# Servo-hydraulic hexapod test rig

## Who needs it
Test laboratories run long tests on dampers, struts and mounts. They replay recorded movement and force in six axes. We supply each rig complete with its reaction frame and clamping floor, ready for the laboratory's own staff to run and service.

## Volume and cost
- Four rigs a year.
- Premium product: life and accuracy come before price, but the volume won't pay for special tooling.

## Movement tests
- Carry 300 kg on the platform.
- From mid-travel, one axis at a time: 70 mm each way in all three directions, 8° in roll and pitch, 10° in yaw.
- Reach a peak of 500 mm/s in a vertical 10 Hz sine.

## Load tests
- The specimen is pinned between the platform and a fixed point above it.
- 0 to 10 kN in compression, or 5 kN both ways, without limit of cycles; fatigue to EN 1993-1-9.
- Up to 150 mm/s.
- Specimens are 550 to 640 mm between pins, with 30 mm of vertical travel left each way.
- Specimen ends: ISO 12240-4 rod ends, series K, size 16.
- No play when the force changes sign.

## Safety
- No single control or supply fault may put more than 25 kN on a specimen.
- On a stop or power loss the platform must not drop. Sinking at up to 10 mm a minute is acceptable.

## Site
- Heated indoor hall, oil mist.
- Level foundation; the clamping floor may take up 4.6 m square and stand 220 mm above the hall floor.
- Floor slots to DIN 650, 28 mm, every 250 mm in both directions, for the laboratory's other fixtures.
- Rig and floor together: 11 t at most.
- Supply: oil at 200 bar and 120 l/min; 24 V for controls. Pump and control cabinet stand elsewhere.

**Design reasoning**

## Two jobs that pull apart

Movement tests want speed and acceleration. A 10 Hz sine with a 500 mm/s peak has 2π·10·0.5 = 31 m/s². With 300 kg of payload and about 200 kg of moving rig, the upward peak is 500·(31 + 10) ≈ 20.5 kN. Load tests want only 10 kN, but for ever and without play. The rig therefore needs strong legs for one job, and a sure way to make them weak for the other.

## Six legs and a braced frame

Stacked slides and tilting frames would make the lowest stage carry all the others, and every guide would add play. Six equal legs share the load instead. The joints stand in pairs, 132 mm apart; the lower pairs are centred 555 mm from the middle and the upper ones 445 mm. At mid-travel each leg is 763 mm long and stands 652 mm high, so 0.85 of its force acts upward.

Vertical travel of 70 mm each way takes 119 mm of leg stroke. Two 10 mm end cushions make that 139 mm. I choose 170 mm, which leaves about 30 mm for mixed moves.

The fixed point could hang from two upright columns. But a 550 mm specimen displaced 70 mm sideways turns 10 kN into a side force of 1.3 kN. Two columns of 57 mm tube with a 3.4 mm wall, 1.5 m high, would then see 640·1,508/12,000 = 80 MPa at their foot welds, against an endurance limit of 52. Six sloping struts of the same tube carry mainly axial force: up to 2.0 kN each under a central 10 kN, or about 3 MPa. The lugs at their side add 2,000·37/12,000 = 6 MPa of bending.

## A truss that mustn't tire

Three top rails join the corners. Two inner bars lie across them, 440 mm apart, and carry a four-armed spider with the upper clevis. The most heavily loaded rail takes 2.71 kN at two points, each 390 mm from its support, which makes 1,058 N·m. With a 7.94 mm wall and 13 mm holes the section modulus is 16,700 mm³, so the stress range is 63 MPa. Before its safety factor, the limit at a plain hole is 66. A 6.35 mm wall would give 71 and fail.

At a weld the limit is 52, again before its factor, so nothing is welded where the rails bend hard. Loose turned spacers inside the tube take the bolt clamping, and the holes are reamed. The spider has to be welded, so its arms are solid 44.45 mm bar: 2,500·282/14,640 = 48 MPa at the hub. The platform's cross bar is solid 57.15 mm bar and sees 5,000·253/31,100 = 41 MPa beside the clevis weld.

## Cylinders sized by their sensor

The stroke sensor belongs inside the cylinder, out of harm's way. Its 10 mm bar needs a 14 mm hole in the rod, and I put that in a 28 mm rod. A 40 mm bore then gives piston areas of nearly 2:1, which suits a standard 2:1 valve spool. At 200 bar each leg pushes 20·1,257 = 25.1 kN and pulls 12.8 kN; six push upward with 128 kN. Even if the whole 848 mm of an extended leg were only as stiff as the hollow rod, it would buckle at 80 kN.

At 500 mm/s a leg takes 1,257·500·60/10⁶ = 38 l/min, so each cylinder carries a 40 l/min servo valve on a short valve block. Six legs in a sine with that peak average 109 l/min, within the supply. A 0.5 l accumulator covers the peaks from 10 Hz up.

An end of the piston enters a close bore over the last 10 mm at either end. At the head this happens in a pocket of solid steel beyond the port, so the thin barrel and the piston seal don't feel the braking pressure, which I estimate at 400 bar.

## Holding back 128 kN

The spider would yield near 215/48·10 = 45 kN, so full pressure must never reach a pinned specimen. For load tests the supply is turned down to 32 bar. At mid-travel the legs then stall at 3.2·1,257·6·0.854 less 2 kN of weight, or 18.6 kN. Each leg also has two relief cartridges, locked at 34 bar on the piston side and 55 bar on the rod side. If controller, valve or pump fails, these open at about 20 kN on the specimen. The estimated speed left is 190 mm/s.

## Joints without play

A ball joint is compact, but taking up its wear is hard. I use two crossed axes at each end of the leg, and let the rod turn freely. Each axis runs on a pair of PTFE-lined angular-contact bearings, preloaded against each other through shims. They need no grease, and a thinner shim takes up wear at the hinge.

The fork's shaft is weakest in its first groove, 47 mm across. With the leg square to it, the stress is 25,100·59/10,190 = 145 MPa, or about 350 at the notch's root; tempered 42CrMo4 yields at 650. The 10 Hz sine takes a sixth of that force. Two forks share one C45 block. The same block serves base and platform, located by one round and one diamond pin, so hole spacing can vary slightly without forcing the fit.

## Floor, within the weight

A solid iron floor 3.75 m square and 150 mm thick would weigh 15 t. The rig stands on one bought, ribbed bed plate 2.25 m square, so every clamping screw pulls on slots cut in solid iron. The floor round it carries no test load. It is made of 48 sand-cast plates, 750 x 250 mm, with pockets below. Gratings and an edge frame close its rim.

## Making four a year

Nothing here pays for dies. Cylinder parts are turned, and blocks are milled from bar. The base is flame-cut from one plate, stress-relieved and faced. The truss is mostly sawn tube and bar, drilled in jigs; its foot and corner plates are flame-cut. The only patterns are for the floor plates, which number 192 a year.

Valves, sensors, load cells, bearings, seals, accumulators and fittings are bought.

## Oil and signals

Three manifolds stand at the base's corners, each feeding two legs. Hoses rise in free loops and aren't tied to the legs. Swivel-nut elbows let one be changed with the relief cartridges in place. Each leg's five cables end in one plug. Only the pressure line has a self-sealing coupling; return and leak-oil lines have open unions of different sizes, so they can't be shut or swapped.

## Assembly and service

Legs are built and proof-tested on the bench. Each lower block takes its two legs there and goes onto the base as a pair. Setting stands hold the legs while the upper blocks, and then the platform, go on. Fixture and manifolds follow. The truss comes next, on feet that were bolted down before the legs, and its inner bars arrive with the spider already bolted on. Hinge retainers stay within reach, so a worn hinge can be tightened in place.

## Check against the brief

- **Volume:** the processes suit four a year, but the floor-plate pattern and drilling jigs are special tooling, not yet shown to pay.
- **Cost:** not costed; parts, pattern and jigs must be priced before release.
- **Life and accuracy:** not shown; wear at 10 Hz and position error must be worked out, then tested.
- **Travel:** met on leg stroke against 70 mm, 8° and 10°; 80 mm sideways, 85 mm vertically, 10° in roll and pitch, 12° in yaw. The estimated 18 mm between platform and struts is to be confirmed on the rig. So small a gap can crush a hand, so the rig needs a fence whose gate stops it when opened; that takes room round the floor.
- **300 kg, 500 mm/s at 10 Hz:** to be tested. The legs need at most 440 mm/s. The payload must be screwed to the platform in place of the specimen fixture: its force range of 300·63 = 19 kN is too much for the cross bar's weld.
- **10 kN without limit:** not yet met. Rails, inner bars, spider and cross bar stay within the undivided limits by calculation with the specimen upright; the rail is closest, at 63 of 66 MPa. But for parts that must last without crack inspections, EN 1993-1-9 divides these limits by at least 1.15, which leaves 57 and 45 MPa. The rails, at 63, and the spider, at 48, need stouter sections, still to be sized; these add weight and may move the upper clevis. The specimen bolts, the fixture shoes under pull, and the frame under a leaning specimen, are still to be proved by fatigue sums.
- **150 mm/s in load tests:** to be tested; 190 estimated.
- **Specimen length:** met as drawn. The pins are 594 mm apart at mid-travel, which leaves 39 mm or more beyond either length. The stouter rails and spider may move the upper clevis by 9 mm at most.
- **Rod ends:** met; 21 mm slots and 16 mm fitted bolts.
- **No play:** to be tested; every swivel and hinge of the legs is preloaded. The specimen bolts have a slight clearance, which their nuts must clamp out.
- **25 kN in a fault:** to be tested; about 20 kN calculated as the cartridges open. Their pressure climbs with flow, and 42 bar on the piston side already makes 25 kN; their flow curves must show less, or larger ones go in. It also depends on someone setting them before a load test. That stays open: a forgotten setting could put 128 kN on a frame that yields near 45. An interlock outside the controller must keep the oil supply dumped while a specimen is pinned, unless a pressure check has first shown all twelve cartridges at their low settings; each changeover will take longer.
- **Stop:** to be tested. There is no brake; the valves spring shut and the platform sinks at an estimated 5 mm a minute.
- **Floor and slots:** sizes met; the frame is 4,148 mm square and 190 mm high, within 4.6 m and 220 mm, and the slots are 28 mm at 250 mm. Only the bed plate's slots may carry test loads; those round it are for light fixtures. The laboratory has yet to state its own fixtures' loads; heavy ones need stouter plates.
- **Weight:** about 9.4 t estimated; to be weighed.
- **Supply:** met on average flow, 109 of 120 l/min. Well below 10 Hz, all six legs can't reach 500 mm/s together. The rig has no reducing valve for the 32 bar of load tests: the laboratory must confirm that its pump turns down, or one must be added.
- **Oil mist:** to be tested; the electronics of valves and stroke sensors are sealed to IP65 and IP67. Load cells and pressure sensors still need a rating specified.

The model that follows still lacks the fence, the cartridge interlock and the stouter rails and spider. It can't be released until all three are in.

design.py (build123d, millimetres) builds the pieces and their assembly, and ends with product, the parts list, where each made piece names the folder of its shop programs. Its other words: bodies: what moves as one, the first standing still; joins: how the copies of a body hold; joints: a tree, each at 0 in the pose drawn; flexible: thin and springy; stops: copies that meet at the end of a range; loops: pins that close a linkage; cables: drawn only; order: each copy with the way it comes from, and how far; show: about six seconds of the product at work; stands: false if it is held, hung or bolted down; mounted: what a wall, door or bench holds; yearly: how many are made in a year; spec: the ratings, loads, sizes and flows of such a product; drives: what moves each axis; tools: tool points with their payload. Part 1 of 4:

FILE: design.py
"""Servo-hydraulic hexapod test rig with its reaction truss, on a T-slot floor plate."""

import math
from typing import NamedTuple

from build123d import *


X, Y, Z = Vector(1, 0, 0), Vector(0, 1, 0), Vector(0, 0, 1)
UPRIGHT = (Align.CENTER, Align.CENTER, Align.MIN)
THIRDS, HANDS = (0, 120, 240), (1, -1)
COS30 = math.cos(math.radians(30))


class Thread(NamedTuple):
    d: float
    pitch: float
    core: float  # tap drill or bore


M5, M6, M8, M10, M12 = Thread(5, 0.8, 4.2), Thread(6, 1, 5), Thread(8, 1.25, 6.8), Thread(10, 1.5, 8.5), Thread(12, 1.75, 10.2)
M16, M20, M8F, M30F = Thread(16, 2, 14), Thread(20, 2.5, 17.5), Thread(8, 1, 7), Thread(30, 2, 28)
M16F, M18F, M20F, M22F, M24F, M28F, M48F, M52F = (Thread(d, 1.5, d - 1.5) for d in (16, 18, 20, 22, 24, 28, 48, 52))
# Oil ports: ISO 1179-1, pipe threads to ISO 228
G18, G14, G38 = Thread(9.728, 0.907, 8.8), Thread(13.157, 1.337, 11.8), Thread(16.662, 1.337, 15.5)
G12, G34 = Thread(20.955, 1.814, 19), Thread(26.441, 1.814, 24.5)
PORT_DEPTH = {G18: 8, G14: 12, G38: 12, G12: 14, G34: 16, M16F: 10}  # length of a fitting's stud
DRILL_POINT, REAMER_SHORT = 118, 0.6
EDGE_BREAK, PLATE_BREAK = 0.5, 1  # chamfers on the sawn and milled edges that a hand meets, and on the flame-cut ones, which stray more


class Drilling(NamedTuple):
    """A hole that enters at a point; depth is that of its full diameter."""
    at: tuple
    along: Vector
    d: float
    depth: float
    thread: Thread = None
    tapped: float = 0
    recess: tuple = None  # flat counterbore: diameter, depth
    sink: float = 0  # countersink diameter
    reamed: bool = False
    tapers: tuple = ()  # each a row of (diameter, depth)

    @property
    def drill(self):
        """The stock drill, which leaves a reamer something to take."""
        return round(self.d - (0.2 if self.d <= 13 else 0.5), 1) if self.reamed else self.d


def tapped(at, along, thread, length, recess=None):
    return Drilling(at, along, thread.core, round(length + 2.5 * thread.pitch), thread, length, recess)


def port(at, along, thread, passage=None):
    """An oil port, and the passage (diameter, depth) that goes on from it."""
    return [tapped(at, along, thread, round(PORT_DEPTH[thread] + 1.6 * thread.pitch + 0.5))] + ([Drilling(at, along, *passage)] if passage else [])


def broken_mouth(at, along, d):
    """A countersink that breaks the edge of a hole that is there."""
    return Drilling(at, along, d - 1, 3 * EDGE_BREAK, sink=d + 2 * EDGE_BREAK)


def lead_in(wide, narrow, depth):
    """A 20 degree taper from one bore into the next."""
    return (wide, depth), (narrow, depth + (wide - narrow) / 2 / math.tan(math.radians(20)))


class Cavity(NamedTuple):
    """A two-port cartridge cavity to ISO 7789, by its depths; the cartridge's nose seals in a reamed bore."""
    thread: Thread
    tapped: float
    flank: float  # where the lead-in to the nose's bore begins
    nose: float  # diameter
    length: float

    def holes(self, at, along):
        mouth = self.thread.d + HOUSING_OVER
        foot = mouth - 2 * HOUSING_DEPTH * math.tan(math.radians(HOUSING_ANGLE))
        housing = (mouth, 0), (foot, HOUSING_DEPTH), (self.thread.core, HOUSING_DEPTH + (foot - self.thread.core) / 2)
        return [Drilling(at, along, self.thread.core, self.flank, self.thread, self.tapped, tapers=(housing, lead_in(self.thread.core, self.nose, self.flank))),
                Drilling(at, along, self.nose, self.length + 2, reamed=True)]


HOUSING_OVER, HOUSING_DEPTH, HOUSING_ANGLE = 1.8, 2.4, 15  # for the O-ring under a cartridge's hexagon, as in ISO 6149
CAVITY_M20, CAVITY_M22, CARTRIDGE_NECK, CARTRIDGE_THREAD = Cavity(M20F, 14, 22, 15, 31), Cavity(M22F, 16, 29.5, 19, 38), 3, 11.5

# ---- Clamping floor, 4 x 4 m with its grating: T-slots to DIN 650-28
SLOT_PITCH, SLOT_NECK, SLOT_LIP, SLOT_HEAD, SLOT_HEAD_H, SLOT_NUT = 250, 28, 28, 46, 20, 44
# The whole rig stands on one bought bed plate, and every T-nut sits in a slot that is planed from the solid.
# The floor round it carries no test load; it is laid from plates that the mill can take, with sealed seams in the slots
SQUARES, BED_SQUARES, PLATE_SQUARES, SEAM = 15, 9, 3, 2
DECK, PARTING_Z, FLANGE_Z, PLINTH_IN, CAST_R, DRAFT = 150, 108, 76, 16, 10, 2
POCKETS = ((170, 170, 107, PLATE_SQUARES), (40, 170, 64, PLATE_SQUARES - 1))  # under squares and slots: length, width, depth, count
FLOOR, BED, PLATE_L, SLOT_Z = SQUARES * SLOT_PITCH, BED_SQUARES * SLOT_PITCH, PLATE_SQUARES * SLOT_PITCH, DECK - SLOT_LIP - SLOT_HEAD_H
BED_SLAB, BED_RIB, BED_BAYS = 80, 60, 3
SLOT_LINES = [SLOT_PITCH * k - BED / 2 for k in range(1, BED_SQUARES)]
ANCHOR_D, ANCHOR_RECESS = 17.5, (26, 18)  # for the foundation's M16 anchors
ANCHOR_HOLES = [Drilling((k * SLOT_PITCH / 2, 0, SLOT_Z), -Z, ANCHOR_D, 46, recess=ANCHOR_RECESS) for k in HANDS]
FLOOR_TURN, RIG_ON_FLOOR = -30, (-14, 180)
GRATING_IN, GRATING_W, GRATING_H, GRATING_L, GRATING_END_L, GRATING_MESH, GRATING_BAR = 1763, 200, 40, 825, 1035, 33, 4
EDGE_W, EDGE_T, EDGE_LEDGE = 110, 10, 70
GRATINGS = {"Grating": (0, GRATING_L), "End grating": (GRATING_L, GRATING_END_L)}  # each half of a side: start, length
CLIP_ROW, CLIP_L, CLIP_W, CLIP_T, CLIP_SUNK = 4, 36, 20, 2, 8  # a saddle clip in each end mesh of a panel

# ---- Hexapod: joint centres, above the floor plate
BASE_T, BASE_BEAM_Y, BASE_BEAM_W, BASE_CORNER_IN, BASE_TONGUE_R, BASE_TONGUE_W, BASE_FILLET = 72, 320, 100, 440, 800, 150, 40
BLOCK_W, BLOCK_D, BLOCK_H, BLOCK_EDGE = 250, 100, 100, 2
PAIR, BLOCK_GAP = 66, 58  # half the spacing of a pair of joints; joint centre to block
LOWER_R, LOWER_Z, UPPER_R, UPPER_Z = 555, BASE_T + BLOCK_H / 2, 445, 695
LEG_L = math.dist((PAIR, -UPPER_R, UPPER_Z), (LOWER_R * COS30 - PAIR / 2, -LOWER_R / 2 - PAIR * COS30, LOWER_Z))
CLOSED_L, STROKE, BORE, PRESSURE = 678, 170, 40, 200  # mm, mm, mm, bar
ROD_OUT = LEG_L - CLOSED_L

# ---- Swivel and hinge
# Each runs on two angular-contact plain bearings (ISO 12240-2), set back to back and preloaded, so that neither has play.
BEARINGS = {"Front bearing": (50, 80, 20, 74, 4), "Rear bearing": (40, 68, 19, 60, 2), "Hinge bearing": (25, 47, 15, 42, 1)}  # bore, outside, width, sphere, its centre beyond the face
PROUD, TIGHT = 1, 0.02  # an inner ring stands so far out of its outer ring; journals and pins are m6, seats N7
(FRONT_D, FRONT_SEAT, FRONT_T), (REAR_D, REAR_SEAT, REAR_T), (PIN_D, EYE_SEAT, HINGE_T) = ((bore, outside - TIGHT, width) for bore, outside, width, *_ in BEARINGS.values())
FORK_D, FORK_W, FORK_SHOULDER, NOSE_R, RUNOUT_R = 76, 66, 43, 26, 10
FORK_BACK, FORK_WAIST, SWIVEL_BORE = BLOCK_GAP - PROUD, 46, 50
NUT_Z, NUT_D, NUT_T, CAP_D, CAP_T = 139, 64, 18, 67, 9
SHIM_T, FORK_END = 1, 156  # shims are picked 0.02 short: tight on them, the nut preloads the swivel with about 3 kN
JOURNAL_END = NUT_Z - SHIM_T
FRONT_SUNK, REAR_SUNK = FRONT_T - PROUD, BLOCK_GAP + BLOCK_D - NUT_Z + REAR_T  # the outer rings' shoulders, from the block's faces
# The outer rings are pressed into the block first; the rear one drops through a relief to its seat. The rear inner ring slides on a pilot
# until 5 mm of thread stand out of it, and the nut draws it over the rest.
REAR_RELIEF, PILOT_D, PILOT_Z = (69, 18.5), REAR_D - 0.03, 132
REAR_LEAD_IN = lead_in(REAR_RELIEF[0], REAR_SEAT, REAR_RELIEF[1])
# A pair of hinge bearings is 0.5 wider to 0.8 narrower than its size. Each eye and fork are measured, and a shim on either side, 0.6 to 1.5 thick, is ground to fill the slot within 0.02.
# The retainer then draws the cheeks in until it meets the shim on the pin's end: 0.1 preloads the hinge with about 3 kN, and a thinner shim there takes up wear with the pin in place.
PIN_SHIM, PIN_DRAW = (9, 15, 0.3), 0.1
PIN_HEAD_D, PIN_HEAD_T, PIN_L, RETAINER_T = 34, 5, FORK_W - PIN_DRAW - PIN_SHIM[2], 7
EYE_T, EYE_R, EYE_BORE, EYE_SHANK, BLADE_L = 34, 31, 30, 64, 59
HINGE_SPAN, EYE_SUNK = EYE_T + 2 * PROUD, HINGE_T - PROUD
FORK_SLOT = HINGE_SPAN + 2 * SHIM_T
LEAD_IN = 0.5

FORK_RELIEF = (25.7, JOURNAL_END, JOURNAL_END + 4)  # grooves: root diameter, from, to
FORK_COVES = [(FRONT_D - 3, FORK_BACK, FORK_BACK + 4), (REAR_D - 3, 114, 118)]  # round-bottomed; 143 MPa in the first at the legs' peak force
FORK_HEAD = [(FORK_D - 2, -NOSE_R - 1), (FORK_D, -NOSE_R), (FORK_D, FORK_BACK - 0.5), (FORK_D - 1, FORK_BACK)]
FORK_SHAFT = [(FRONT_D + TIGHT, FORK_BACK), (FRONT_D + TIGHT, 74.5), (FORK_WAIST, 80), (FORK_WAIST, FORK_COVES[1][1]),
              (REAR_D + TIGHT, FORK_COVES[1][1]), (REAR_D + TIGHT, PILOT_Z), (PILOT_D, PILOT_Z), (PILOT_D, JOURNAL_END - 1), (REAR_D - 2, JOURNAL_END)]
FORK_STUD = [(M28F.d, JOURNAL_END), (M28F.d, FORK_END - 1.2), (M28F.d - 2.4, FORK_END)]
FORK_CAP_HOLE = tapped((0, 0, FORK_END), -Z, M10, 19)
PIN_OUT = [(PIN_HEAD_D - 2, -PIN_HEAD_T), (PIN_HEAD_D, 1 - PIN_HEAD_T), (PIN_HEAD_D, 0), (PIN_D + TIGHT, 0), (PIN_D + TIGHT, PIN_L - 2), (PIN_D - 1.5, PIN_L)]
PIN_RELIEF = (23.6, 0, 2)
PIN_HOLE = tapped((0, 0, PIN_L), -Z, M8, 15.5)
NUT_HOLES = [Drilling((23 * k, 0, NUT_T), -Z, 6, 8) for k in HANDS]
RETAINER_BORE, RETAINER_SINK, CAP_BORE, CAP_SINK = 9, 18, 11, 22.5

BLOCK_SCREWS = [(x, -y) for x in (-112, 0, 112) for y in (35, 80)]
BLOCK_DOWELS, DOWEL_D, DOWEL_L = [(PAIR * k, -58) for k in HANDS], 10, 24
# One dowel of each block is round. The other is a diamond pin, whose lands stand across the line between the two: it clocks the block, and takes up 0.06 either way in their distance
DIAMOND_D, DIAMOND_LAND, DIAMOND_FLANK = DOWEL_D - 0.03, 2.5, 30
# Its shank is p6, so that it can't turn. It is pressed in up to its collar, which is then shut in between the block and its seat
DIAMOND_SHANK, COLLAR_D, COLLAR_T, COLLAR_RECESS = DOWEL_D + TIGHT, 13, 2, (14, 2.2)
DOWEL_MOUTHS = {"sink": 11}, {"recess": COLLAR_RECESS}
BLOCK_RECESS_D, BLOCK_HEAD_SUNK, DATUM_Y, DATUM_W, DATUM_T = 20, 18, -52, 40, 12
BLOCK_HOLES = ([Drilling((x, y, BLOCK_H), -Z, 13.5, BLOCK_H + 1, recess=(BLOCK_RECESS_D, BLOCK_HEAD_SUNK)) for x, y in BLOCK_SCREWS]
               + [Drilling((x, y, 0), Z, DOWEL_D, 14, reamed=True, **mouth) for (x, y), mouth in zip(BLOCK_DOWELS, DOWEL_MOUTHS)]
               + [tapped((PAIR * k, DATUM_Y, BLOCK_H), -Z, M8, 16) for k in HANDS])
DATUM_HOLES = [Drilling((0, 0, DATUM_T), -Z, RETAINER_BORE, DATUM_T + 1, sink=RETAINER_SINK)]

# ---- Cylinder: stations along the leg from the lower joint
END_AF, END_D = 70, 88  # square ends with turned corners
REAR_Z0, REAR_Z1, HEAD_Z0, HEAD_L, SOCKET = 84, 200, 415, 110, 30
BARREL_D, BARREL_Z0 = 57.15, REAR_Z1 - SOCKET
# The barrel bottoms in the rear end. The head is turned back from the bottom until its port faces the valve, and the ring locks it there.
HEAD_BACKOFF, RING_D, RING_T, RING_THREAD = 1, 68, 10, 14
BARREL_L = HEAD_Z0 + SOCKET - BARREL_Z0 - HEAD_BACKOFF
RING_HOLES = [Drilling(way * (RING_D / 2) + Z * (RING_T / 2), -way, 5, 4) for way in (X, Y, -X, -Y)]  # for a hook spanner
SPIGOT_D, SPIGOT_PLAY, CORD, CORD_GROOVE_W, CORD_GROOVE_H = 49, 0.05, 2, 2.65, 1.5  # O-rings of 2 mm cord and 90 Shore A, squeezed 25 %
BACKUP_T, BACKED_GROOVE_W = 1.4, 4.2  # a back-up ring lies on the dry side of its O-ring
BARREL_THREADS = SOCKET + 0.5, SOCKET + 0.5 + RING_THREAD  # from each end to its shoulder
BARREL_ENDS = [[(SPIGOT_D - 1.5, 0), (SPIGOT_D - SPIGOT_PLAY, 1.3), (SPIGOT_D - SPIGOT_PLAY, 10), (M52F.d, 11.5), (M52F.d, z), (BARREL_D, z)] for z in BARREL_THREADS]
BARREL_MOUTH = [(BORE + 1.6, 0), (BORE, 2.2)]
BARREL_GROOVE, BARREL_RELIEFS = (SPIGOT_D - 2 * CORD_GROOVE_H, 2.2, 2.2 + BACKED_GROOVE_W), [(49.7, z - 4, z) for z in BARREL_THREADS]
SOCKET_IN = [(M52F.d + 1, 0), (M52F.d, 0.5), (M52F.d, 21), (SPIGOT_D + 1, 21), (SPIGOT_D, 22), (SPIGOT_D, SOCKET)]  # diameter, depth
SOCKET_RELIEF = (52.5, 17, 21)
SOCKET_GROOVES = {"thread relief": SOCKET_RELIEF, "undercut": (SPIGOT_D + 0.6, SOCKET - 2, SOCKET)}

# End cushions, for a run-out only: over the last 10 mm an end of the piston enters a bore, and the trapped oil has to pass the gap between them.
# The figures hold for 200 bar, a wide-open valve, the full payload and oil at 40 C; the controller allows full pressure only with warm oil.
# At the rear the ring round the spigot rises to 270 bar, under the cylinder's proof pressure of 300.
# At the head the whole piston enters a pocket in the solid steel, beyond the port, so that 613 mm2 brake it and the barrel and the piston seal feel only the port's pressure.
#   The pocket rises to 400 bar; its seals bear 600, it is proved at that, and the rod side's pressure sensor reads it.
CUSHION_D, POCKET_D, CUSHION_PLAY, CUSHION_L = 30, 39.5, 0.16, 10
WELL_Z, PORT_A_Z, SENSOR_D, SENSOR_Z, SENSOR_PLAY = 140, 148, 28, 116, 0.04  # the stroke sensor is pushed into its seat, and the oil presses it home
SENSOR_GROOVE, SENSOR_NECK = (SENSOR_D - 2 * CORD_GROOVE_H, 130, 130 + BACKED_GROOVE_W), (SENSOR_D - 3, 118, 124.5)  # for its seal and back-up ring; for the set screw
SET_SCREW_Z, SET_SCREW_L = (SENSOR_NECK[1] + SENSOR_NECK[2]) / 2, 20
LEAD_Z, LEAD_D, LEAD_SEAT_R, LEAD_ROOM = 104, 10, 36, (20, 96)  # the way of its lead, and the room in which the slack lies
REAR_OUT = [(EYE_SHANK - 2, -EYE_R - 1), (EYE_SHANK, -EYE_R), (EYE_SHANK, REAR_Z0 - 2), (EYE_SHANK + 4, REAR_Z0), (END_D - 4, REAR_Z0), (END_D, REAR_Z0 + 2), (END_D, REAR_Z1 - 2), (END_D - 4, REAR_Z1)]
REAR_WELL = [(CUSHION_D + 2 * LEAD_IN, BARREL_Z0), (CUSHION_D, BARREL_Z0 - LEAD_IN), (CUSHION_D, WELL_Z + 0.5), (SENSOR_D, WELL_Z - 2), (SENSOR_D, SENSOR_Z)]
REAR_IN = [*((d, REAR_Z1 - z) for d, z in SOCKET_IN), *REAR_WELL]
REAR_AXIAL = Drilling((0, 0, SENSOR_Z), -Z, LEAD_ROOM[0], SENSOR_Z - LEAD_ROOM[1])
VALVE_BLOCK_SCREWS = [(20 * k, z) for z in (133, 162) for k in HANDS]
REAR_HOLES = ([tapped((END_AF / 2, y, z), -X, M8, 13.5) for y, z in VALVE_BLOCK_SCREWS]
              + [Drilling((END_AF / 2, 0, PORT_A_Z), -X, 7, 22), Drilling((-END_AF / 2, 0, SET_SCREW_Z), X, M6.core, 27, M6, 24.5)])
LEAD_WAYS = {hand: X.rotate(Axis.Z, -45 * hand) for hand in HANDS}
REAR_LEAD_HOLES = [hole for way in LEAD_WAYS.values() for hole in (
    tapped(way * (END_D / 2) + Z * LEAD_Z, -way, M16F, 21, recess=(24, END_D / 2 - LEAD_SEAT_R)), Drilling(way * (END_D / 2) + Z * LEAD_Z, -way, LEAD_D, 37))]

GLAND_SEAT, GLAND_SUNK, GLAND_L, GLAND_FLANGE_D, GALLERY_D = 44, 54, 62, 62, 42
# The leak-oil port opens into the thread relief, clear of the lead-in below it, so that the gland's O-ring passes no edge as it is screwed in
PORT_B_Z, BLEED_Z, DRAIN_Z, POCKET_Z = 39, 57, 86, HEAD_L - GLAND_SUNK - CUSHION_L  # from the head's lower face
GLAND_Z0 = HEAD_Z0 + HEAD_L - GLAND_SUNK
HEAD_OUT = [(END_D - 4, 0), (END_D, 2), (END_D, HEAD_L - 2), (END_D - 4, HEAD_L)]
HEAD_TOP_IN = [(M48F.d + 1, 0), (M48F.d, 0.5), (M48F.d, 30), (GLAND_SEAT + 1.5, 30), (GLAND_SEAT, 32), (GLAND_SEAT, GLAND_SUNK + 0.5), (POCKET_D, GLAND_SUNK + 0.5)]  # diameter, depth
HEAD_CUSHION = [(GALLERY_D, SOCKET), (GALLERY_D, POCKET_Z), (POCKET_D + 2 * LEAD_IN, POCKET_Z), (POCKET_D, POCKET_Z + LEAD_IN)]
HEAD_RELIEF = (49, 25, 30)
HEAD_HOLES = ([Drilling(way * (END_AF / 2) + Z * z, -way, G14.core, 21, G14, 18) for way, z in ((X, PORT_B_Z), (Y, BLEED_Z), (-Y, BLEED_Z))]
              + [Drilling((-END_AF / 2, 0, DRAIN_Z), X, G18.core, 16, G18, 14)])

ROD_SIZE, ROD_PLAY = 28, 0.08  # 28 f7 once it is chromed
ROD_D, GLAND_SPIGOT = ROD_SIZE - ROD_PLAY, 30
GLAND_OUT = [(GLAND_SEAT - 1.5, 0), (GLAND_SEAT - SPIGOT_PLAY, 2), (GLAND_SEAT - SPIGOT_PLAY, GLAND_SPIGOT), (M48F.d - 2.4, GLAND_SPIGOT), (M48F.d, GLAND_SPIGOT + 1.2), (M48F.d, GLAND_SUNK),
             (GLAND_FLANGE_D, GLAND_SUNK), (GLAND_FLANGE_D, GLAND_L - 1), (GLAND_FLANGE_D - 2, GLAND_L)]
GLAND_IN = [(33.5, GLAND_L), (33.5, GLAND_L - 5), (ROD_SIZE, GLAND_L - 5), (ROD_SIZE, 1), (ROD_SIZE + 1, 0)]
GLAND_GROOVE, GLAND_RELIEF = (GLAND_SEAT - 2 * CORD_GROOVE_H, 9, 9 + BACKED_GROOVE_W), (45.7, GLAND_SUNK - 4, GLAND_SUNK)
ROD_SEAL_GROOVE, LEAK_GROOVE, WIPER_GROOVE = (35.5, 17, 20.2), (31, 25, 29), (36, GLAND_L - 9, GLAND_L - 4)  # ISO 7425-2 and ISO 6195 housings
GLAND_HOLES = [Drilling((-GLAND_SEAT / 2, 0, 27), X, 3, 8)] + [Drilling((25 * k, 0, GLAND_L), -Z, 6, 5) for k in HANDS]

PISTON_L = GLAND_Z0 - STROKE - BARREL_Z0 + CUSHION_L
PISTON_D, PISTON_GUIDE_L, SLEEVE_D, PISTON_FLOOR, PISTON_SHOULDER, PISTON_SPIGOT = 39.6, 80, 38, 4, 124, CUSHION_D - CUSHION_PLAY
PLUNGER_D, PLUNGER_L = POCKET_D - CUSHION_PLAY, 14
PISTON_Z0 = BARREL_Z0 - CUSHION_L + ROD_OUT
PISTON_NOSE = [(PISTON_SPIGOT - 1, 0), (PISTON_SPIGOT, 1), (PISTON_SPIGOT, CUSHION_L), (PISTON_D - 1, CUSHION_L), (PISTON_D, CUSHION_L + 1)]
PISTON_TAIL = [(PISTON_D, PISTON_GUIDE_L - 2), (SLEEVE_D, PISTON_GUIDE_L), (SLEEVE_D, PISTON_L - PLUNGER_L - 2), (PLUNGER_D, PISTON_L - PLUNGER_L),
               (PLUNGER_D, PISTON_L - 1), (PLUNGER_D - 0.6, PISTON_L)]
BAR_CLEAR, PISTON_TAPPED = 13.5, 33
PISTON_MOUTH = [(ROD_SIZE + 1.5, PISTON_L), (ROD_SIZE, PISTON_L - 2), (ROD_SIZE, PISTON_SHOULDER)]
BAND_T, BAND_W = 1.55, 9.7
BAND_GROOVES = [(BORE - 2 * BAND_T, z, z + BAND_W) for z in (16, 64)]
PISTON_SEAL_GROOVE, PISTON_RING_GROOVE = (29, 43, 47.2), (ROD_SIZE + 2 * CORD_GROOVE_H, PISTON_SHOULDER + 6, PISTON_SHOULDER + 6 + CORD_GROOVE_W)  # ISO 7425-1 housing
PISTON_UNDERCUT = (ROD_SIZE + 0.6, PISTON_SHOULDER, PISTON_SHOULDER + 2.65)
MAGNET_D, MAGNET_T, MAGNET_SEAT, MAGNET_SUNK, SPACER_D = 17.4, 7.9, 17.5, 3, 22.3

CELL_D, CELL_H, CELL_TAPPED, CELL_GLAND, LOCKNUT_T, ROD_EYE_L, ROD_EYE_STUD = 66, 50, 24, 14, 10, 69, 23
CELL_SEAM, CELL_SCREWS, CELL_SCREW_R, CELL_SCREW_HEAD = 36, 8, 26, (8.5, 4)
SENSOR_ZONES = 30, 175, 63.5  # along the bar from its housing: null zone, measuring range, dead zone
SENSOR_TIP_Z = WELL_Z + sum(SENSOR_ZONES)
ROD_STUD, ROD_AF, ROD_FLAT_L = 28, 24, 12
ROD_NECK, ROD_LEAD_L = 27, 2  # the spanner flats lie on a neck that the rod seal passes without touching, and the seal's lead-in follows it
ROD_Z0 = PISTON_Z0 + PISTON_SHOULDER - ROD_STUD
ROD_HOLLOW = 14, round(SENSOR_TIP_Z + 2.5 - ROD_Z0 + ROD_OUT)  # it ends beyond the bar's tip when the leg is closed
ROD_SHOULDER = round(LEG_L - ROD_EYE_L - CELL_H - LOCKNUT_T - ROD_Z0)  # the lock nut is tight on it and the load cell on the nut, so that the whole stud is preloaded
ROD_L = ROD_SHOULDER + LOCKNUT_T + CELL_TAPPED - 2
SPACER_L = PISTON_SHOULDER - ROD_STUD - PISTON_FLOOR - 0.4  # the rod seats on its shoulder, clear of the spacer
ROD_OUTLINE = [(M24F.d - 2.4, 0), (M24F.d, 1.2), (M24F.d, ROD_STUD), (ROD_SIZE - 1.4, ROD_STUD), (ROD_D, ROD_STUD + 2), (ROD_D, ROD_SHOULDER - ROD_FLAT_L - ROD_LEAD_L),
               (ROD_NECK, ROD_SHOULDER - ROD_FLAT_L), (ROD_NECK, ROD_SHOULDER - LEAD_IN), (ROD_NECK - 2 * LEAD_IN, ROD_SHOULDER),
               (M20F.d, ROD_SHOULDER), (M20F.d, ROD_L - 1.2), (M20F.d - 2.4, ROD_L)]
ROD_RELIEF, ROD_COVE = (21.7, ROD_STUD - 4, ROD_STUD), (17.7, ROD_SHOULDER, ROD_SHOULDER + 3)
ROD_EYE_OUT = [(EYE_SHANK - 2, -EYE_R - 1), (EYE_SHANK, -EYE_R), (EYE_SHANK, ROD_EYE_L - 1), (EYE_SHANK - 2, ROD_EYE_L), (M20F.d, ROD_EYE_L),
               (M20F.d, ROD_EYE_L + ROD_EYE_STUD - 1.2), (M20F.d - 2.4, ROD_EYE_L + ROD_EYE_STUD)]
ROD_EYE_COVE = (17.7, ROD_EYE_L, ROD_EYE_L + 3)
SENSOR_BAR_D, SENSOR_HEAD_L, SENSOR_PLUG, PRESSURE_PLUG = 10, 81, (6, 12), (24, 0, 38)  # the sensor's plug: its thread, and how far it stands out

# ---- Valve block, in the leg's frame; the valve's face is ISO 4401-03
VB_X0, VB_T, VB_W, VB_Z0, VB_Z1, VB_GALLERY_X, VB_HEAD_SUNK = END_AF / 2, 50, 80, 124, 278, 60, 11
VB_X1, VALVE_Z = VB_X0 + VB_T, 215
VALVE_SCREWS = [(15.5, -21.5), (-15.5, -21.5), (16.25, 19), (-16.25, 19)]
VALVE_PORTS = {"A": (0, -8.8), "B": (0, 8.7), "P": (10.4, 0), "T": (-10.4, 0)}
VALVE_H, VALVE_W, VALVE_HEAD_SUNK, VALVE_PORT_D, VALVE_RING, FACE_RING = 52, 48, 10, 6.5, 7.5, 9
# Load limiters: a relief cartridge from each chamber's gallery, at its nose, to a drilling on its flank that leads to T
# They stand far enough from T for a spanner on its union nut, and the return elbow leans outward, so that it and they come out past each other.
LIMITER_OFF, LIMITER_DRAIN_Y, RETURN_LEAN = 36, -20.5, 45
LIMITER_Z = [VALVE_Z - LIMITER_OFF, VALVE_Z + LIMITER_OFF]
LIMITER_HOLES = [hole for z in LIMITER_Z for hole in CAVITY_M20.holes((VB_GALLERY_X, -VB_W / 2, z), Y)]
VB_HOLES = ([Drilling((VB_X1, y, z), -X, 9, VB_T + 1, recess=(15, VB_HEAD_SUNK)) for y, z in VALVE_BLOCK_SCREWS]
            + [tapped((VB_X1, y, VALVE_Z + z), -X, M5, 10) for y, z in VALVE_SCREWS]
            + [Drilling((VB_X1, y, VALVE_Z + z), -X, VALVE_PORT_D, VB_X1 - VB_GALLERY_X) for y, z in VALVE_PORTS.values()]
            + [Drilling((VB_X0, 0, PORT_A_Z), X, 7, VB_GALLERY_X - VB_X0, recess=(FACE_RING + 2 * CORD, CORD_GROOVE_H))]
            + port((VB_GALLERY_X, 0, VB_Z0), Z, G14, (9, 83)) + port((VB_GALLERY_X, 0, VB_Z1), -Z, G14, (9, VB_Z1 - VALVE_Z - 8))
            + [hole for k in HANDS for hole in (Drilling((VB_GALLERY_X, k * VB_W / 2, VALVE_Z), Y * -k, G38.core, 17, G38, 14.5), Drilling((VB_GALLERY_X, k * VB_W / 2, VALVE_Z), Y * -k, 7, VB_W / 2 - 9))]
            + LIMITER_HOLES + port((VB_GALLERY_X, LIMITER_DRAIN_Y, VB_Z1), -Z, G14, (10, VB_Z1 - LIMITER_Z[0] - 5)))
PIPE_D, PIPE_WALL, PIPE_R, PIPE_ANGLE, PIPE_Z0, PIPE_Z1, PIPE_FIRST = 9.525, 1.5, 30, 20, VB_Z1 + 10, HEAD_Z0 + PORT_B_Z - 20, 52
BANJO_H, BANJO_D = 22, 22
PIPE_STEP = VB_GALLERY_X - VB_X0 - BANJO_H / 2
PIPE_SLANT = (PIPE_STEP - 2 * PIPE_R * (1 - math.cos(math.radians(PIPE_ANGLE)))) / math.sin(math.radians(PIPE_ANGLE))
PIPE_LAST = PIPE_Z1 - PIPE_Z0 - PIPE_FIRST - 2 * PIPE_R * math.sin(math.radians(PIPE_ANGLE)) - PIPE_SLANT * math.cos(math.radians(PIPE_ANGLE))
BOX_X0, BOX_X1, BOX_W, BOX_Z0, BOX_Z1, BOX_PLUG_L = 138, 205, 66, 290, 420, 52  # the valve's electronics
BOX_SCREWS, BOX_HEAD_X = [(16 * k, z) for z in (BOX_Z0 + 12, BOX_Z1 - 12) for k in HANDS], BOX_X0 + 42
BOX_TAPPED = [tapped((BOX_X0, y, z), -X, M5, 11) for y, z in BOX_SCREWS]

# ---- Platform and moving fixture
PAD_D, PAD_H, PAD_EYE_Y = 88.9, 63, -55  # flat bar of 3 1/2 inch
PAD_IN = UPPER_R + BLOCK_GAP + BLOCK_D - PAD_D
PAD_Z = UPPER_Z + BLOCK_H / 2
PAD_HOLES = ([tapped((x, y, 0), Z, M12, 22) for x, y in BLOCK_SCREWS] + [Drilling((x, y, 0), Z, DOWEL_D, 14, sink=11, reamed=True) for x, y in BLOCK_DOWELS]
             + [tapped((0, PAD_EYE_Y, PAD_H), -Z, M16, 22)])
BEAM_W, BEAM_H, BEAM_WALL, BEAM_CORNER, BEAM_TOP, BEAM_ROOT = 101.6, 50.8, 9.525, 10, 805, 62  # 100 x 50 tube
BEAM_Y = BEAM_ROOT * COS30 + PAD_IN / 2
BEAM_L = 2 * (PAD_IN - BEAM_Y / 2) / COS30
TUBE = 57.15  # square tube of 2 1/4 inch
LIGHT, HEAVY, RAIL = (3.4, 4), (6.35, 7), (7.94, 8.5)  # wall and corner of the struts, of the fixture's tubes, and of rails and inner bars
FIXTURE_L, FIXTURE_Y, FIXTURE_HOLE_X, ACCESS_D = 616, 238, 251, 20
SHOE_L, SHOE_W, SHOE_T, SHOE_Y, SHOE_SCREW_X = 320, 50.8, 15.875, 334, 140
SHOE_TAP_X, SHOE_TAP_Y = FIXTURE_Y * COS30 - FIXTURE_HOLE_X / 2, FIXTURE_HOLE_X * COS30 + FIXTURE_Y / 2 - SHOE_Y
FIXTURE_Z = BEAM_TOP + SHOE_T + TUBE / 2
CROSS_L = 2 * (FIXTURE_Y - TUBE / 2) / COS30
BEAM_HOLES = [Drilling((k * SHOE_SCREW_X, SHOE_Y - BEAM_Y, BEAM_H / 2), -Z, M8.core, 16, M8, 13) for k in HANDS]
SHOE_HOLES = ([Drilling((k * SHOE_SCREW_X, 0, SHOE_T / 2), -Z, 9, SHOE_T + 1) for k in HANDS]
              + [Drilling((k * SHOE_TAP_X, SHOE_TAP_Y, SHOE_T / 2), -Z, M12.core, SHOE_T + 7, M12, SHOE_T + 4) for k in HANDS])
FIXTURE_HOLES = [hole for k in HANDS for hole in (Drilling((k * FIXTURE_HOLE_X, 0, TUBE / 2), -Z, 13, TUBE + 1), Drilling((k * FIXTURE_HOLE_X, 0, TUBE / 2), -Z, ACCESS_D, 10))]
FIXTURE_HOLES += [broken_mouth((k * FIXTURE_HOLE_X, 0, TUBE / 2), -Z, ACCESS_D) for k in HANDS]
SIDE_BAR_HOLES = FIXTURE_HOLES + [hole for x in (0, 200) for hole in (Drilling((x, 0, TUBE / 2), -Z, 13, TUBE + 1), *(broken_mouth((x, 0, k * TUBE / 2), Z * -k, 13) for k in HANDS))]
CLEVIS_W, CLEVIS_H, CLEVIS_SLOT, CLEVIS_FLOOR, CLEVIS_PIN_Z, CLEVIS_PIN_D = 44.45, 55, 21, 16, 38, 16  # for rod ends ISO 12240-4, series K, size 16
CLEVIS_HOLES = [Drilling((CLEVIS_W / 2, 0, CLEVIS_PIN_Z), -X, CLEVIS_PIN_D, CLEVIS_W + 3, sink=CLEVIS_PIN_D + 2 * LEAD_IN, reamed=True)]
CLEVIS_TAPPED = Drilling((0, 0, 0), Z, M16.core, CLEVIS_FLOOR + 10, M16, CLEVIS_FLOOR + 5)  # the upper one is turned to suit the specimen, and clamped
FITTED_D, FITTED_L, FITTED_END, FITTED_HEAD, FITTED_AF = CLEVIS_PIN_D - 0.01, 43, 65, (22, 9), 17  # the specimen's fitted bolt, g5 in the reamed holes
FITTED_OUT = [(FITTED_HEAD[0] - 2, -FITTED_HEAD[1]), (FITTED_HEAD[0], 1 - FITTED_HEAD[1]), (FITTED_HEAD[0], 0), (FITTED_D, 0), (FITTED_D, FITTED_L - 1), (FITTED_D - 1, FITTED_L),
              (M12.d, FITTED_L), (M12.d, FITTED_END - 1.3), (M12.d - 2.6, FITTED_END)]
FITTED_COVE, FITTED_RELIEF = (14.6, 0, 2), (9.4, FITTED_L, FITTED_L + 4)

# ---- Truss
RAIL_L, RAIL_Y, RAIL_Z, RAIL_BOLT_X, SPARE_X = 1336, 468, 1508, 610, 140  # RAIL_Z: the underside
SPIDER = 220  # the inner bars lie this far each side of the middle
INNER_TURN, INNER_FROM, INNER_TO, HANGER_X, HANGER_D, HANGER_L = 30, -590, 500, 370, 19.05, 85
RAIL_CROSS_X = 2 * (RAIL_Y * COS30 - SPIDER)
INNER_BOLT_X = -RAIL_CROSS_X * COS30 - RAIL_Y / 2
SLEEVE_OD, SLEEVE_WALL, SLEEVE_HOLE, SLEEVE_SINK = 17.462, 2.2, 17.5, 21.5  # the struts' crush sleeves, welded into chamfers and dressed flush
# Rails and inner bars are bent by the test load, so nothing is welded where it is high: a spacer is pushed in from the open end to each bolt, which clamps it
RAIL_SPACER_D, RAIL_SPACER_BORE, RAIL_SPACER_H = 22.225, 13.5, TUBE - 2 * RAIL[0]


def sleeve_seats(places, section):
    """A hole with a weld chamfer in each wall of a square tube."""
    return [Drilling((x, 0, k * TUBE / 2), Z * -k, SLEEVE_HOLE, section[0] + 1, sink=SLEEVE_SINK) for k in HANDS for x in places]


def bolt_holes(places):
    """Through both walls, and reamed, which leaves no burr for a crack to start from."""
    return [Drilling((x, 0, TUBE / 2), -Z, 13, TUBE + 3, reamed=True) for x in places]


RAIL_HOLES = bolt_holes(k * x for x in (SPARE_X, SPIDER, RAIL_CROSS_X, RAIL_BOLT_X) for k in HANDS)
RAIL_HOLES += [broken_mouth((hole.at[0], 0, k * TUBE / 2), Z * -k, hole.d) for hole in RAIL_HOLES for k in HANDS]
INNER_HOLES = bolt_holes((INNER_BOLT_X, -SPIDER, SPIDER, RAIL_Y))
ARM, ARM_Z, HUB_W, HUB_H, HUB_Z, SPIDER_END_H = 44.45, 33, 57.15, 72, 5, 60
HUB_HOLES = [Drilling((0, 0, HUB_H), -Z, 16.5, HUB_H + 1)]
ARM_L = SPIDER * math.sqrt(2) - TUBE / 2 - HUB_W / 2
SPIDER_Z = RAIL_Z + 2 * TUBE
SPIDER_END_HOLES = [Drilling((0, 0, SPIDER_END_H), -Z, 13, SPIDER_END_H + 1)]
CORNER_T, CORNER_IN, CORNER_OUT, CORNER_IN_W, CORNER_OUT_W = 38.1, 655, 805, 390, 280
CORNER_OUTLINE = [(CORNER_OUT_W / 2, -CORNER_OUT), (CORNER_IN_W / 2, -CORNER_IN), (-CORNER_IN_W / 2, -CORNER_IN), (-CORNER_OUT_W / 2, -CORNER_OUT)]
CORNER_HOLES = [Drilling((k * (RAIL_Y * COS30 - RAIL_BOLT_X / 2), -RAIL_BOLT_X * COS30 - RAIL_Y / 2, CORNER_T), -Z, M12.core, 33, M12, 28) for k in HANDS]
RIB_T, RIB_L, RIB_R = 25.4, 50, 778
LUG_T, LUG_H, LUG_SHORT, LUG_LONG, LUG_BOLT = 15.875, 76.2, 45, 105, 50
LUG_HOLES = [Drilling((0, LUG_T / 2, LUG_BOLT - LUG_H / 2), -Y, 13, LUG_T + 1)]
FOOT_T, FOOT_BOLT_R, FOOT_EYE_R = 31.75, 611, 530
FOOT_HALF = [(86, -830), (105, -755), (235, -665), (235, -570), (60, -430)]
FOOT_OUTLINE = FOOT_HALF + [(-x, y) for x, y in reversed(FOOT_HALF)]
FOOT_NEAR = (SLOT_PITCH * 1.5 - RIG_ON_FLOOR[0] - FOOT_BOLT_R / 2) / COS30  # where floor slots pass under the feet
FOOT_FAR = SLOT_PITCH / COS30 - FOOT_NEAR
FOOT_HOLES = [Drilling((k * x, -FOOT_BOLT_R, FOOT_T), -Z, 22, FOOT_T + 1) for x in (FOOT_NEAR, FOOT_FAR) for k in HANDS] + [Drilling((0, -FOOT_EYE_R, FOOT_T), -Z, 22, FOOT_T + 1)]
STRUT_FOOT, STRUT_RUN, STRUT_PLAN, STRUT_OVER = (75, -761), 608, 30, 35  # lower bolt; run to the upper bolt and its bearing; tube beyond a bolt
STRUT_RISE = RAIL_Z - CORNER_T - FOOT_T - 2 * LUG_BOLT
STRUT_SPAN = math.hypot(STRUT_RUN, STRUT_RISE)
STRUT_HOLES = sleeve_seats([k * STRUT_SPAN / 2 for k in HANDS], LIGHT)

# ---- Manifolds and distributor
MANIFOLD_W, MANIFOLD_D, MANIFOLD_H, MANIFOLD_Z, MANIFOLD_BOLT, MANIFOLD_RISER_X = 150, 125, 125, 20, (50, 18), 32
GALLERIES = {"P": (-32, 92), "T": (-93, 48)}  # y, z of the pressure and return galleries
MANIFOLD_HEAD_SUNK = 14
MANIFOLD_HOLES = [Drilling((k * MANIFOLD_BOLT[0], -MANIFOLD_D, MANIFOLD_BOLT[1]), Y, 13.5, MANIFOLD_D + 1, recess=(20, MANIFOLD_HEAD_SUNK)) for k in HANDS]
for y, z in GALLERIES.values():
    MANIFOLD_HOLES += port((0, -MANIFOLD_D, z), Y, G34, (16, MANIFOLD_D + y) if MANIFOLD_D + y > 30 else None)
    for k in HANDS:
        MANIFOLD_HOLES += port((k * MANIFOLD_W / 2, y, z), X * -k, G34, (18, MANIFOLD_W / 2 + 2))
        MANIFOLD_HOLES += port((k * MANIFOLD_RISER_X, y, MANIFOLD_H), -Z, G38, (10, MANIFOLD_H - z))
DIST_L, DIST_W, DIST_H, DIST_BOLT_X, DIST_PORT_X, DIST_PORT_Z, DIST_ON_FLOOR = 280, 125, 75, 119, 55, 36, (-69, 125)
DUMP_AT, DUMP_SIDE, DUMP_PLUG, DRAIN_SCREW_X, DRAIN_SCREW_Z = (0, DIST_W / 2, DIST_PORT_Z), 23, (55, 0, 34), 80, 44
SAFETY_AT = (92, DIST_W / 2, DIST_PORT_Z)  # the accumulator's safety valve
LINK_Y = {1: DIST_W / 2 - DUMP_SIDE, -1: -26}  # the pressure link passes both valves' flanks, the return link their noses
LINKS = [(1, LINK_Y[1], 12, 134), (1, LINK_Y[-1], 15, 142), (-1, LINK_Y[-1], 15, 142)]  # from which end, y, diameter, depth
DIST_HOLES = [Drilling((k * DIST_BOLT_X, 0, DIST_H), -Z, 22, DIST_H + 1) for k in HANDS]
for k, y in LINK_Y.items():
    DIST_HOLES += port((k * DIST_PORT_X, DIST_W / 2, DIST_PORT_Z), -Y, G12, (12, DIST_W / 2 + 4 - min(y, 0)))
    DIST_HOLES += port((k * DIST_PORT_X, 0, DIST_H), -Z, G12, (12, DIST_H - DIST_PORT_Z))
    DIST_HOLES += [tapped((k * DRAIN_SCREW_X, -DIST_W / 2, DRAIN_SCREW_Z), Y, M8, 16)]
for k, y, *passage in LINKS:
    DIST_HOLES += port((k * DIST_L / 2, y, DIST_PORT_Z), X * -k, G38, passage)
for at in (DUMP_AT, SAFETY_AT):
    DIST_HOLES += [*CAVITY_M22.holes(at, -Y), Drilling(at, -Y, 12, DIST_W / 2 - LINK_Y[-1])]
RAIL_BAR_L, RAIL_BAR_T, RAIL_BAR_H, DRAIN_PITCH, DRAIN_GALLERY_Z = 190, 31.75, 50.8, 27, 24
DRAIN_PORTS, DRAIN_ORDER = [(k - 2.5) * DRAIN_PITCH for k in range(6)], (5, 6, 2, 3, 4, 1)
DRAIN_RAIL_Z = DRAIN_SCREW_Z - 8
DRAIN_RAIL_HOLES = ([Drilling((k * DRAIN_SCREW_X, -RAIL_BAR_T / 2, DRAIN_SCREW_Z - DRAIN_RAIL_Z), Y, 9, RAIL_BAR_T + 1) for k in HANDS]
                    + [hole for x in DRAIN_PORTS for hole in port((x, 0, RAIL_BAR_H), -Z, G18, (6, RAIL_BAR_H - DRAIN_GALLERY_Z))]
                    + [hole for k in HANDS for hole in port((k * RAIL_BAR_L / 2, 0, DRAIN_GALLERY_Z), X * -k, G38, (15, RAIL_BAR_L / 2 + 2))])

# ---- Bought fittings: port thread, hexagon, passage, ferrule, height and reach of an elbow's outlet
FITTINGS = {"drain": (G18, 14, 4, 12, 18, 34), "leg": (G38, 22, 9, 21, 48, 72), "branch": (G12, 27, 12, 25, 30, 75), "main": (G34, 32, 16, 30, 72, 95)}
ADAPTORS = {"leg": (M18F, 8, 20, 10, 26, 22), "main": (M30F, 10, 26, 12, 32, 36)}  # the nut's thread; the adaptor's hexagon and end; the swivel nut: from, to, across
COUPLING_D, HOOD, UNIONS = 48, (76, 45, 60), {"Return union": (41, 33, 19, 90), "Drain union": (22, 17, 9, 60)}  # hexagon, thread, passage, length
TIES, TIE_SIZE, TIE_W, TIE_T = (1, 4), (71, 37), 5, 2  # at which points of the cable bundle; its width and height
WASHER_M12, WASHER_M16, WASHER_M20, NUT_M12 = (13, 24, 2.5), (17, 30, 3), (21, 37, 3), (18, 10.8, 14.4)


def turned(v, angle):
    return Vector(v).rotate(Axis.Z, angle)


def frame(at, z, x=None):
    """A place with its z axis along z."""
    return (Plane(at, z_dir=z) if x is None else Plane(at, x_dir=x, z_dir=z)).location


def slots_under(a, b):
    """Where floor slots pass under the line from a to b, clear of their crossings."""
    p, q = (turned(v, -FLOOR_TURN) + Vector(RIG_ON_FLOOR) for v in (a, b))
    shares = []
    for (p0, p1), (q0, q1) in (((p.X, p.Y), (q.X, q.Y)), ((p.Y, p.X), (q.Y, q.X))):
        for slot in SLOT_LINES if abs(q0 - p0) > 1 else ():
            share = (slot - p0) / (q0 - p0)
            if 0 <= share <= 1 and min(abs(p1 + share * (q1 - p1) - other) for other in SLOT_LINES) > SLOT_NECK / 2 + SLOT_NUT / 2:
                shares.append(share)
    return [a + (b - a) * share for share in sorted(shares)]


BASE_BOLTS = [spot for a in THIRDS for row in [slots_under(turned((-380, -BASE_BEAM_Y), a), turned((380, -BASE_BEAM_Y), a))] for spot in (row[0], row[-1])]
BASE_HALF = [(BLOCK_W / 2, -LOWER_R - BLOCK_GAP - BLOCK_D), (BLOCK_W / 2, BLOCK_W * COS30 - 2 * BASE_BEAM_Y - BASE_BEAM_W)]
BASE_CORNER = [(-x, y) for x, y in reversed(BASE_HALF)] + [(-BASE_TONGUE_W / 2, BASE_HALF[0][1] - 25), (-BASE_TONGUE_W / 2, -BASE_TONGUE_R), (BASE_TONGUE_W / 2, -BASE_TONGUE_R), (BASE_TONGUE_W / 2, BASE_HALF[0][1] - 25)] + BASE_HALF
BASE_OUTLINE = [tuple(turned(p, a + 60))[:2] for a in THIRDS for p in BASE_CORNER]
BASE_WINDOW_X = (2 * BASE_BEAM_Y - BASE_BEAM_W - BASE_CORNER_IN) / (2 * COS30)
BASE_WINDOW = [tuple(turned((k * BASE_WINDOW_X, -BASE_CORNER_IN), a + 60))[:2] for a in THIRDS for k in (-1, 1)]
BASE_HOLES = [Drilling((spot.X, spot.Y, BASE_T), -Z, 22, BASE_T + 1) for spot in BASE_BOLTS]
for a in THIRDS:
    BASE_HOLES += [tapped(turned((x, y - LOWER_R - BLOCK_GAP, BASE_T), a + 60), -Z, M12, 22) for x, y in BLOCK_SCREWS]
    BASE_HOLES += [Drilling(turned((x, y - LOWER_R - BLOCK_GAP, BASE_T), a + 60), -Z, DOWEL_D, 14, sink=11, reamed=True) for x, y in BLOCK_DOWELS]
    BASE_HOLES += [tapped(turned((k * MANIFOLD_BOLT[0], -BASE_TONGUE_R, MANIFOLD_Z + MANIFOLD_BOLT[1]), a + 60), turned(Y, a + 60), M12, 23) for k in HANDS]

CAP_SCREWS = {"Block screw": (12, 100), "Manifold screw": (12, 130), "Long floor screw": (20, 120), "Foot screw": (20, 70), "Valve block screw": (8, 50),
              "Valve screw": (5, 50), "Drain rail screw": (8, 45), "Shoe screw": (8, 25), "Fixture screw": (12, 20), "Clevis screw": (16, 90), "Clip screw": (8, 40),
              "Strut bolt": (12, 100), "Rail bolt": (12, 80), "Long bolt": (12, 140)}
SUNK_SCREWS = {"Retainer screw": (8, 20), "Datum screw": (8, 25), "Cap screw": (10, 25)}


# ---- Sketches and features that the pieces share

def half_section(points):
    """The half section of a round piece, from (diameter, z) pairs."""
    with BuildSketch(Plane.XZ) as sketch:
        with BuildLine():
            Polyline([(d / 2, z) for d, z in points], close=True)
        make_face()
    return sketch.sketch


def solid_section(points):
    return half_section([(0, points[0][1]), *points, (0, points[-1][1])])


def ring_section(inner, outer, z0, z1):
    return half_section([(inner, z0), (outer, z0), (outer, z1), (inner, z1)])


def outer_groove(d, z0, z1):
    return ring_section(d, d + 14, z0, z1)


def inner_groove(d, z0, z1):
    return ring_section(0, d, z0, z1)


def cove(d, z0, z1):
    """A groove with a round bottom."""
    with BuildSketch(Plane.XZ) as sketch:
        with Locations((d / 2, z0)):
            Rectangle(20, z1 - z0, align=(Align.MIN, Align.MIN))
        fillet(sketch.vertices().group_by(Axis.X)[0], 0.49 * (z1 - z0))
    return sketch.sketch


def drilled(holes):
    """The rooms that drill, reamer, tap, counterbore and countersink leave."""
    rooms = []
    for hole in holes:
        steps = [(hole.d, hole.depth)]
        if hole.d - hole.drill > 0.3:
            steps = [(hole.d, hole.depth - REAMER_SHORT), (hole.drill, hole.depth)]
        if hole.thread:
            steps.insert(0, (hole.thread.d, hole.tapped))
        if hole.recess:
            steps.insert(0, hole.recess)
        points, z = [(0, 0)], 0
        for d, depth in steps:
            points += [(d, z), (d, depth)]
            z = depth
        if hole.sink:
            points[1:2] = [(hole.sink, 0), (hole.d, (hole.sink - hole.d) / 2)]
        points.append((0, hole.depth + steps[-1][0] / 2 / math.tan(math.radians(DRILL_POINT / 2))))
        with BuildPart() as room:
            revolve(half_section(points), Axis.Z)
            for taper in hole.tapers:
                revolve(solid_section(taper), Axis.Z)
        rooms.append(frame(hole.at, hole.along) * room.part)
    return rooms


def neck_blend(r):
    """The centre (x, z) of the cutter's blend from a ring of radius r into its neck, and where the two meet."""
    centre = Vector(NOSE_R + RUNOUT_R, math.sqrt((r + RUNOUT_R) ** 2 - (NOSE_R + RUNOUT_R) ** 2))
    return centre, centre * (r / (r + RUNOUT_R))


def nose_outline(shoulder, r=NOSE_R):
    """Round about a pin along y, with the cutter's run-out at the shoulder; a larger ring blends into the neck."""
    centre, meet = neck_blend(r)
    with BuildSketch(Plane.XZ) as sketch:
        with BuildLine():
            ThreePointArc((-meet.X, meet.Y), (0, -r), meet)
            for k in HANDS:
                if r > NOSE_R:
                    RadiusArc((k * meet.X, meet.Y), (k * NOSE_R, centre.Y), k * RUNOUT_R)
                FilletPolyline((k * NOSE_R, centre.Y), (k * NOSE_R, shoulder), (k * 60, shoulder), radius=RUNOUT_R)
            Polyline((60, shoulder), (60, 250), (-60, 250), (-60, shoulder))
        make_face()
    return sketch.sketch


def flats_outline(width, z0, z1):
    """What the mill takes off on either side of a width along y."""
    with BuildSketch(Plane.YZ) as sketch:
        with Locations([(k * (width / 2 + 15), (z0 + z1) / 2) for k in HANDS]):
            Rectangle(30, z1 - z0)
    return sketch.sketch


def cross_bore(d, length, rib=()):
    """The section of a bore along y, with a lead-in at each end; a rib (diameter, depth) parts two seats."""
    half = [(0, length / 2), (d / 2 + LEAD_IN, length / 2), (d / 2, length / 2 - LEAD_IN)] + ([(d / 2, length / 2 - rib[1]), (rib[0] / 2, length / 2 - rib[1])] if rib else [])
    with BuildSketch() as sketch:
        with BuildLine():
            Polyline(*half, *((x, -y) for x, y in reversed(half)), close=True)
        make_face()
    return sketch.sketch


def tube_section(w, h, wall, corner):
    with BuildSketch(Plane.YZ) as sketch:
        RectangleRounded(w, h, corner)
        RectangleRounded(w - 2 * wall, h - 2 * wall, max(corner - wall, 0.4), mode=Mode.SUBTRACT)
    return sketch.sketch


def hexagon(across, z=0):
    with BuildSketch(Plane.XY.offset(z)) as sketch:
        RegularPolygon(across / 2, 6, major_radius=False)
    return sketch.sketch


def rims(builder, axis=Axis.Z):
    """The edges of the first and the last face along an axis."""
    levels = builder.edges().group_by(axis)
    return levels[0] + levels[-1]


def plate_outline(points):
    with BuildSketch() as sketch:
        with BuildLine():
            Polyline(points, close=True)
        make_face()
    return sketch.sketch


# ---- Joints

def make_joint_block():
    """Two swivel bores; the seat is at z = 0 and the forks' side at y = 0."""
    with BuildPart() as block:
        Box(BLOCK_W, BLOCK_D, BLOCK_H, align=(Align.CENTER, Align.MAX, Align.MIN))
        chamfer(block.edges().group_by(Axis.Z)[-1], BLOCK_EDGE)
        chamfer(block.edges().filter_by(Axis.Z) + block.edges().group_by(Axis.Z)[0], EDGE_BREAK)
        bore = solid_section([(FRONT_SEAT + 2 * LEAD_IN, 0), (FRONT_SEAT, LEAD_IN), (FRONT_SEAT, FRONT_SUNK), (SWIVEL_BORE, FRONT_SUNK), (SWIVEL_BORE, BLOCK_D - REAR_SUNK),
                              (REAR_SEAT, BLOCK_D - REAR_SUNK), *((d, BLOCK_D - z) for d, z in reversed(REAR_LEAD_IN)), (REAR_RELIEF[0], BLOCK_D - LEAD_IN), (REAR_RELIEF[0] + 2 * LEAD_IN, BLOCK_D)])
        for k in HANDS:
            revolve(frame((k * PAIR, 0, BLOCK_H / 2), -Y) * bore, Axis((k * PAIR, 0, BLOCK_H / 2), Y), mode=Mode.SUBTRACT)
        add(drilled(BLOCK_HOLES + [broken_mouth((x, y, BLOCK_H), -Z, BLOCK_RECESS_D) for x, y in BLOCK_SCREWS]), mode=Mode.SUBTRACT)
    return block.part


def make_fork():
    """Swivel shaft along z, hinge pin along y through the origin. The nut is tightened on shims at the journal's end."""
    with BuildPart() as fork:
        revolve(solid_section(FORK_HEAD + FORK_SHAFT + FORK_STUD), Axis.Z)
        revolve(outer_groove(*FORK_RELIEF), Axis.Z, mode=Mode.SUBTRACT)
        for groove in FORK_COVES:
            revolve(cove(*groove), Axis.Z, mode=Mode.SUBTRACT)
        extrude(nose_outline(FORK_SHOULDER), FORK_D, both=True, mode=Mode.INTERSECT)
        extrude(flats_outline(FORK_W, -FORK_D, FORK_SHOULDER), FORK_D, both=True, mode=Mode.SUBTRACT)
        with Locations((0, 0, FORK_SHOULDER)):
            Box(2 * FORK_D, FORK_SLOT, FORK_D, align=(Align.CENTER, Align.CENTER, Align.MAX), mode=Mode.SUBTRACT)
        revolve(cross_bore(PIN_D, FORK_W), Axis.Y, mode=Mode.SUBTRACT)
        add(drilled([FORK_CAP_HOLE]), mode=Mode.SUBTRACT)
    return fork.part


def make_hinge_pin():
    with BuildPart() as pin:
        revolve(solid_section(PIN_OUT), Axis.Z)
        revolve(cove(*PIN_RELIEF), Axis.Z, mode=Mode.SUBTRACT)
        add(drilled([PIN_HOLE]), mode=Mode.SUBTRACT)
    return pin.part


def sunk_disc(d, t, bore, sink):
    """The section of a disc under a countersunk screw."""
    return half_section([(bore, 0), (d, 0), (d, t - 1), (d - 2, t), (sink, t), (bore, t - (sink - bore) / 2)])


def make_pin_retainer():
    with BuildPart() as retainer:
        revolve(sunk_disc(PIN_HEAD_D, RETAINER_T, RETAINER_BORE, RETAINER_SINK), Axis.Z)
    return retainer.part


def make_joint_cap():
    """Drawn against the preload nut, it locks it."""
    with BuildPart() as cap:
        revolve(sunk_disc(CAP_D, CAP_T, CAP_BORE, CAP_SINK), Axis.Z)
    return cap.part


def make_preload_nut():
    with BuildPart() as nut:
        Cylinder(NUT_D / 2, NUT_T, align=UPRIGHT)
        Hole(M28F.d / 2)
        chamfer(nut.edges().filter_by(GeomType.CIRCLE), LEAD_IN)
        add(drilled(NUT_HOLES), mode=Mode.SUBTRACT)
    return nut.part


def make_datum_pad():
    """The joint positions are surveyed from these faces."""
    with BuildPart() as pad:
        Box(DATUM_W, DATUM_W, DATUM_T, align=UPRIGHT)
        chamfer(pad.edges().group_by(Axis.Z)[-1], 1)
        add(drilled(DATUM_HOLES), mode=Mode.SUBTRACT)
    return pad.part


# ---- Cylinder

def make_rear_end():
    """Eye, sensor well and barrel socket in one; a lead port on either corner serves both hands."""
    with BuildPart() as rear:
        revolve(solid_section(REAR_OUT), Axis.Z)
        Box(END_AF, END_AF, 4 * REAR_Z1, mode=Mode.INTERSECT)
        extrude(nose_outline(BLADE_L, EYE_R), END_D, both=True, mode=Mode.INTERSECT)
        extrude(flats_outline(EYE_T, -END_D, BLADE_L), END_D, both=True, mode=Mode.SUBTRACT)
        revolve(cross_bore(EYE_SEAT, EYE_T, (EYE_BORE, EYE_SUNK)), Axis.Y, mode=Mode.SUBTRACT)
        revolve(solid_section(REAR_IN), Axis.Z, mode=Mode.SUBTRACT)
        for d, z0, z1 in SOCKET_GROOVES.values():
            revolve(inner_groove(d, REAR_Z1 - z1, REAR_Z1 - z0), Axis.Z, mode=Mode.SUBTRACT)
        add(drilled([REAR_AXIAL, *REAR_HOLES, *REAR_LEAD_HOLES]), mode=Mode.SUBTRACT)
    return rear.part


def make_barrel():
    other = lambda points: [(d, BARREL_L - z) for d, z in reversed(points)]
    with BuildPart() as barrel:
        revolve(half_section(BARREL_ENDS[0] + other(BARREL_ENDS[1]) + (BARREL_MOUTH + other(BARREL_MOUTH))[::-1]), Axis.Z)
        for groove in (BARREL_GROOVE, BARREL_RELIEFS[0]):
            revolve(outer_groove(*groove), Axis.Z, mode=Mode.SUBTRACT)
        for d, z0, z1 in (BARREL_GROOVE, BARREL_RELIEFS[1]):
            revolve(outer_groove(d, BARREL_L - z1, BARREL_L - z0), Axis.Z, mode=Mode.SUBTRACT)
    return barrel.part
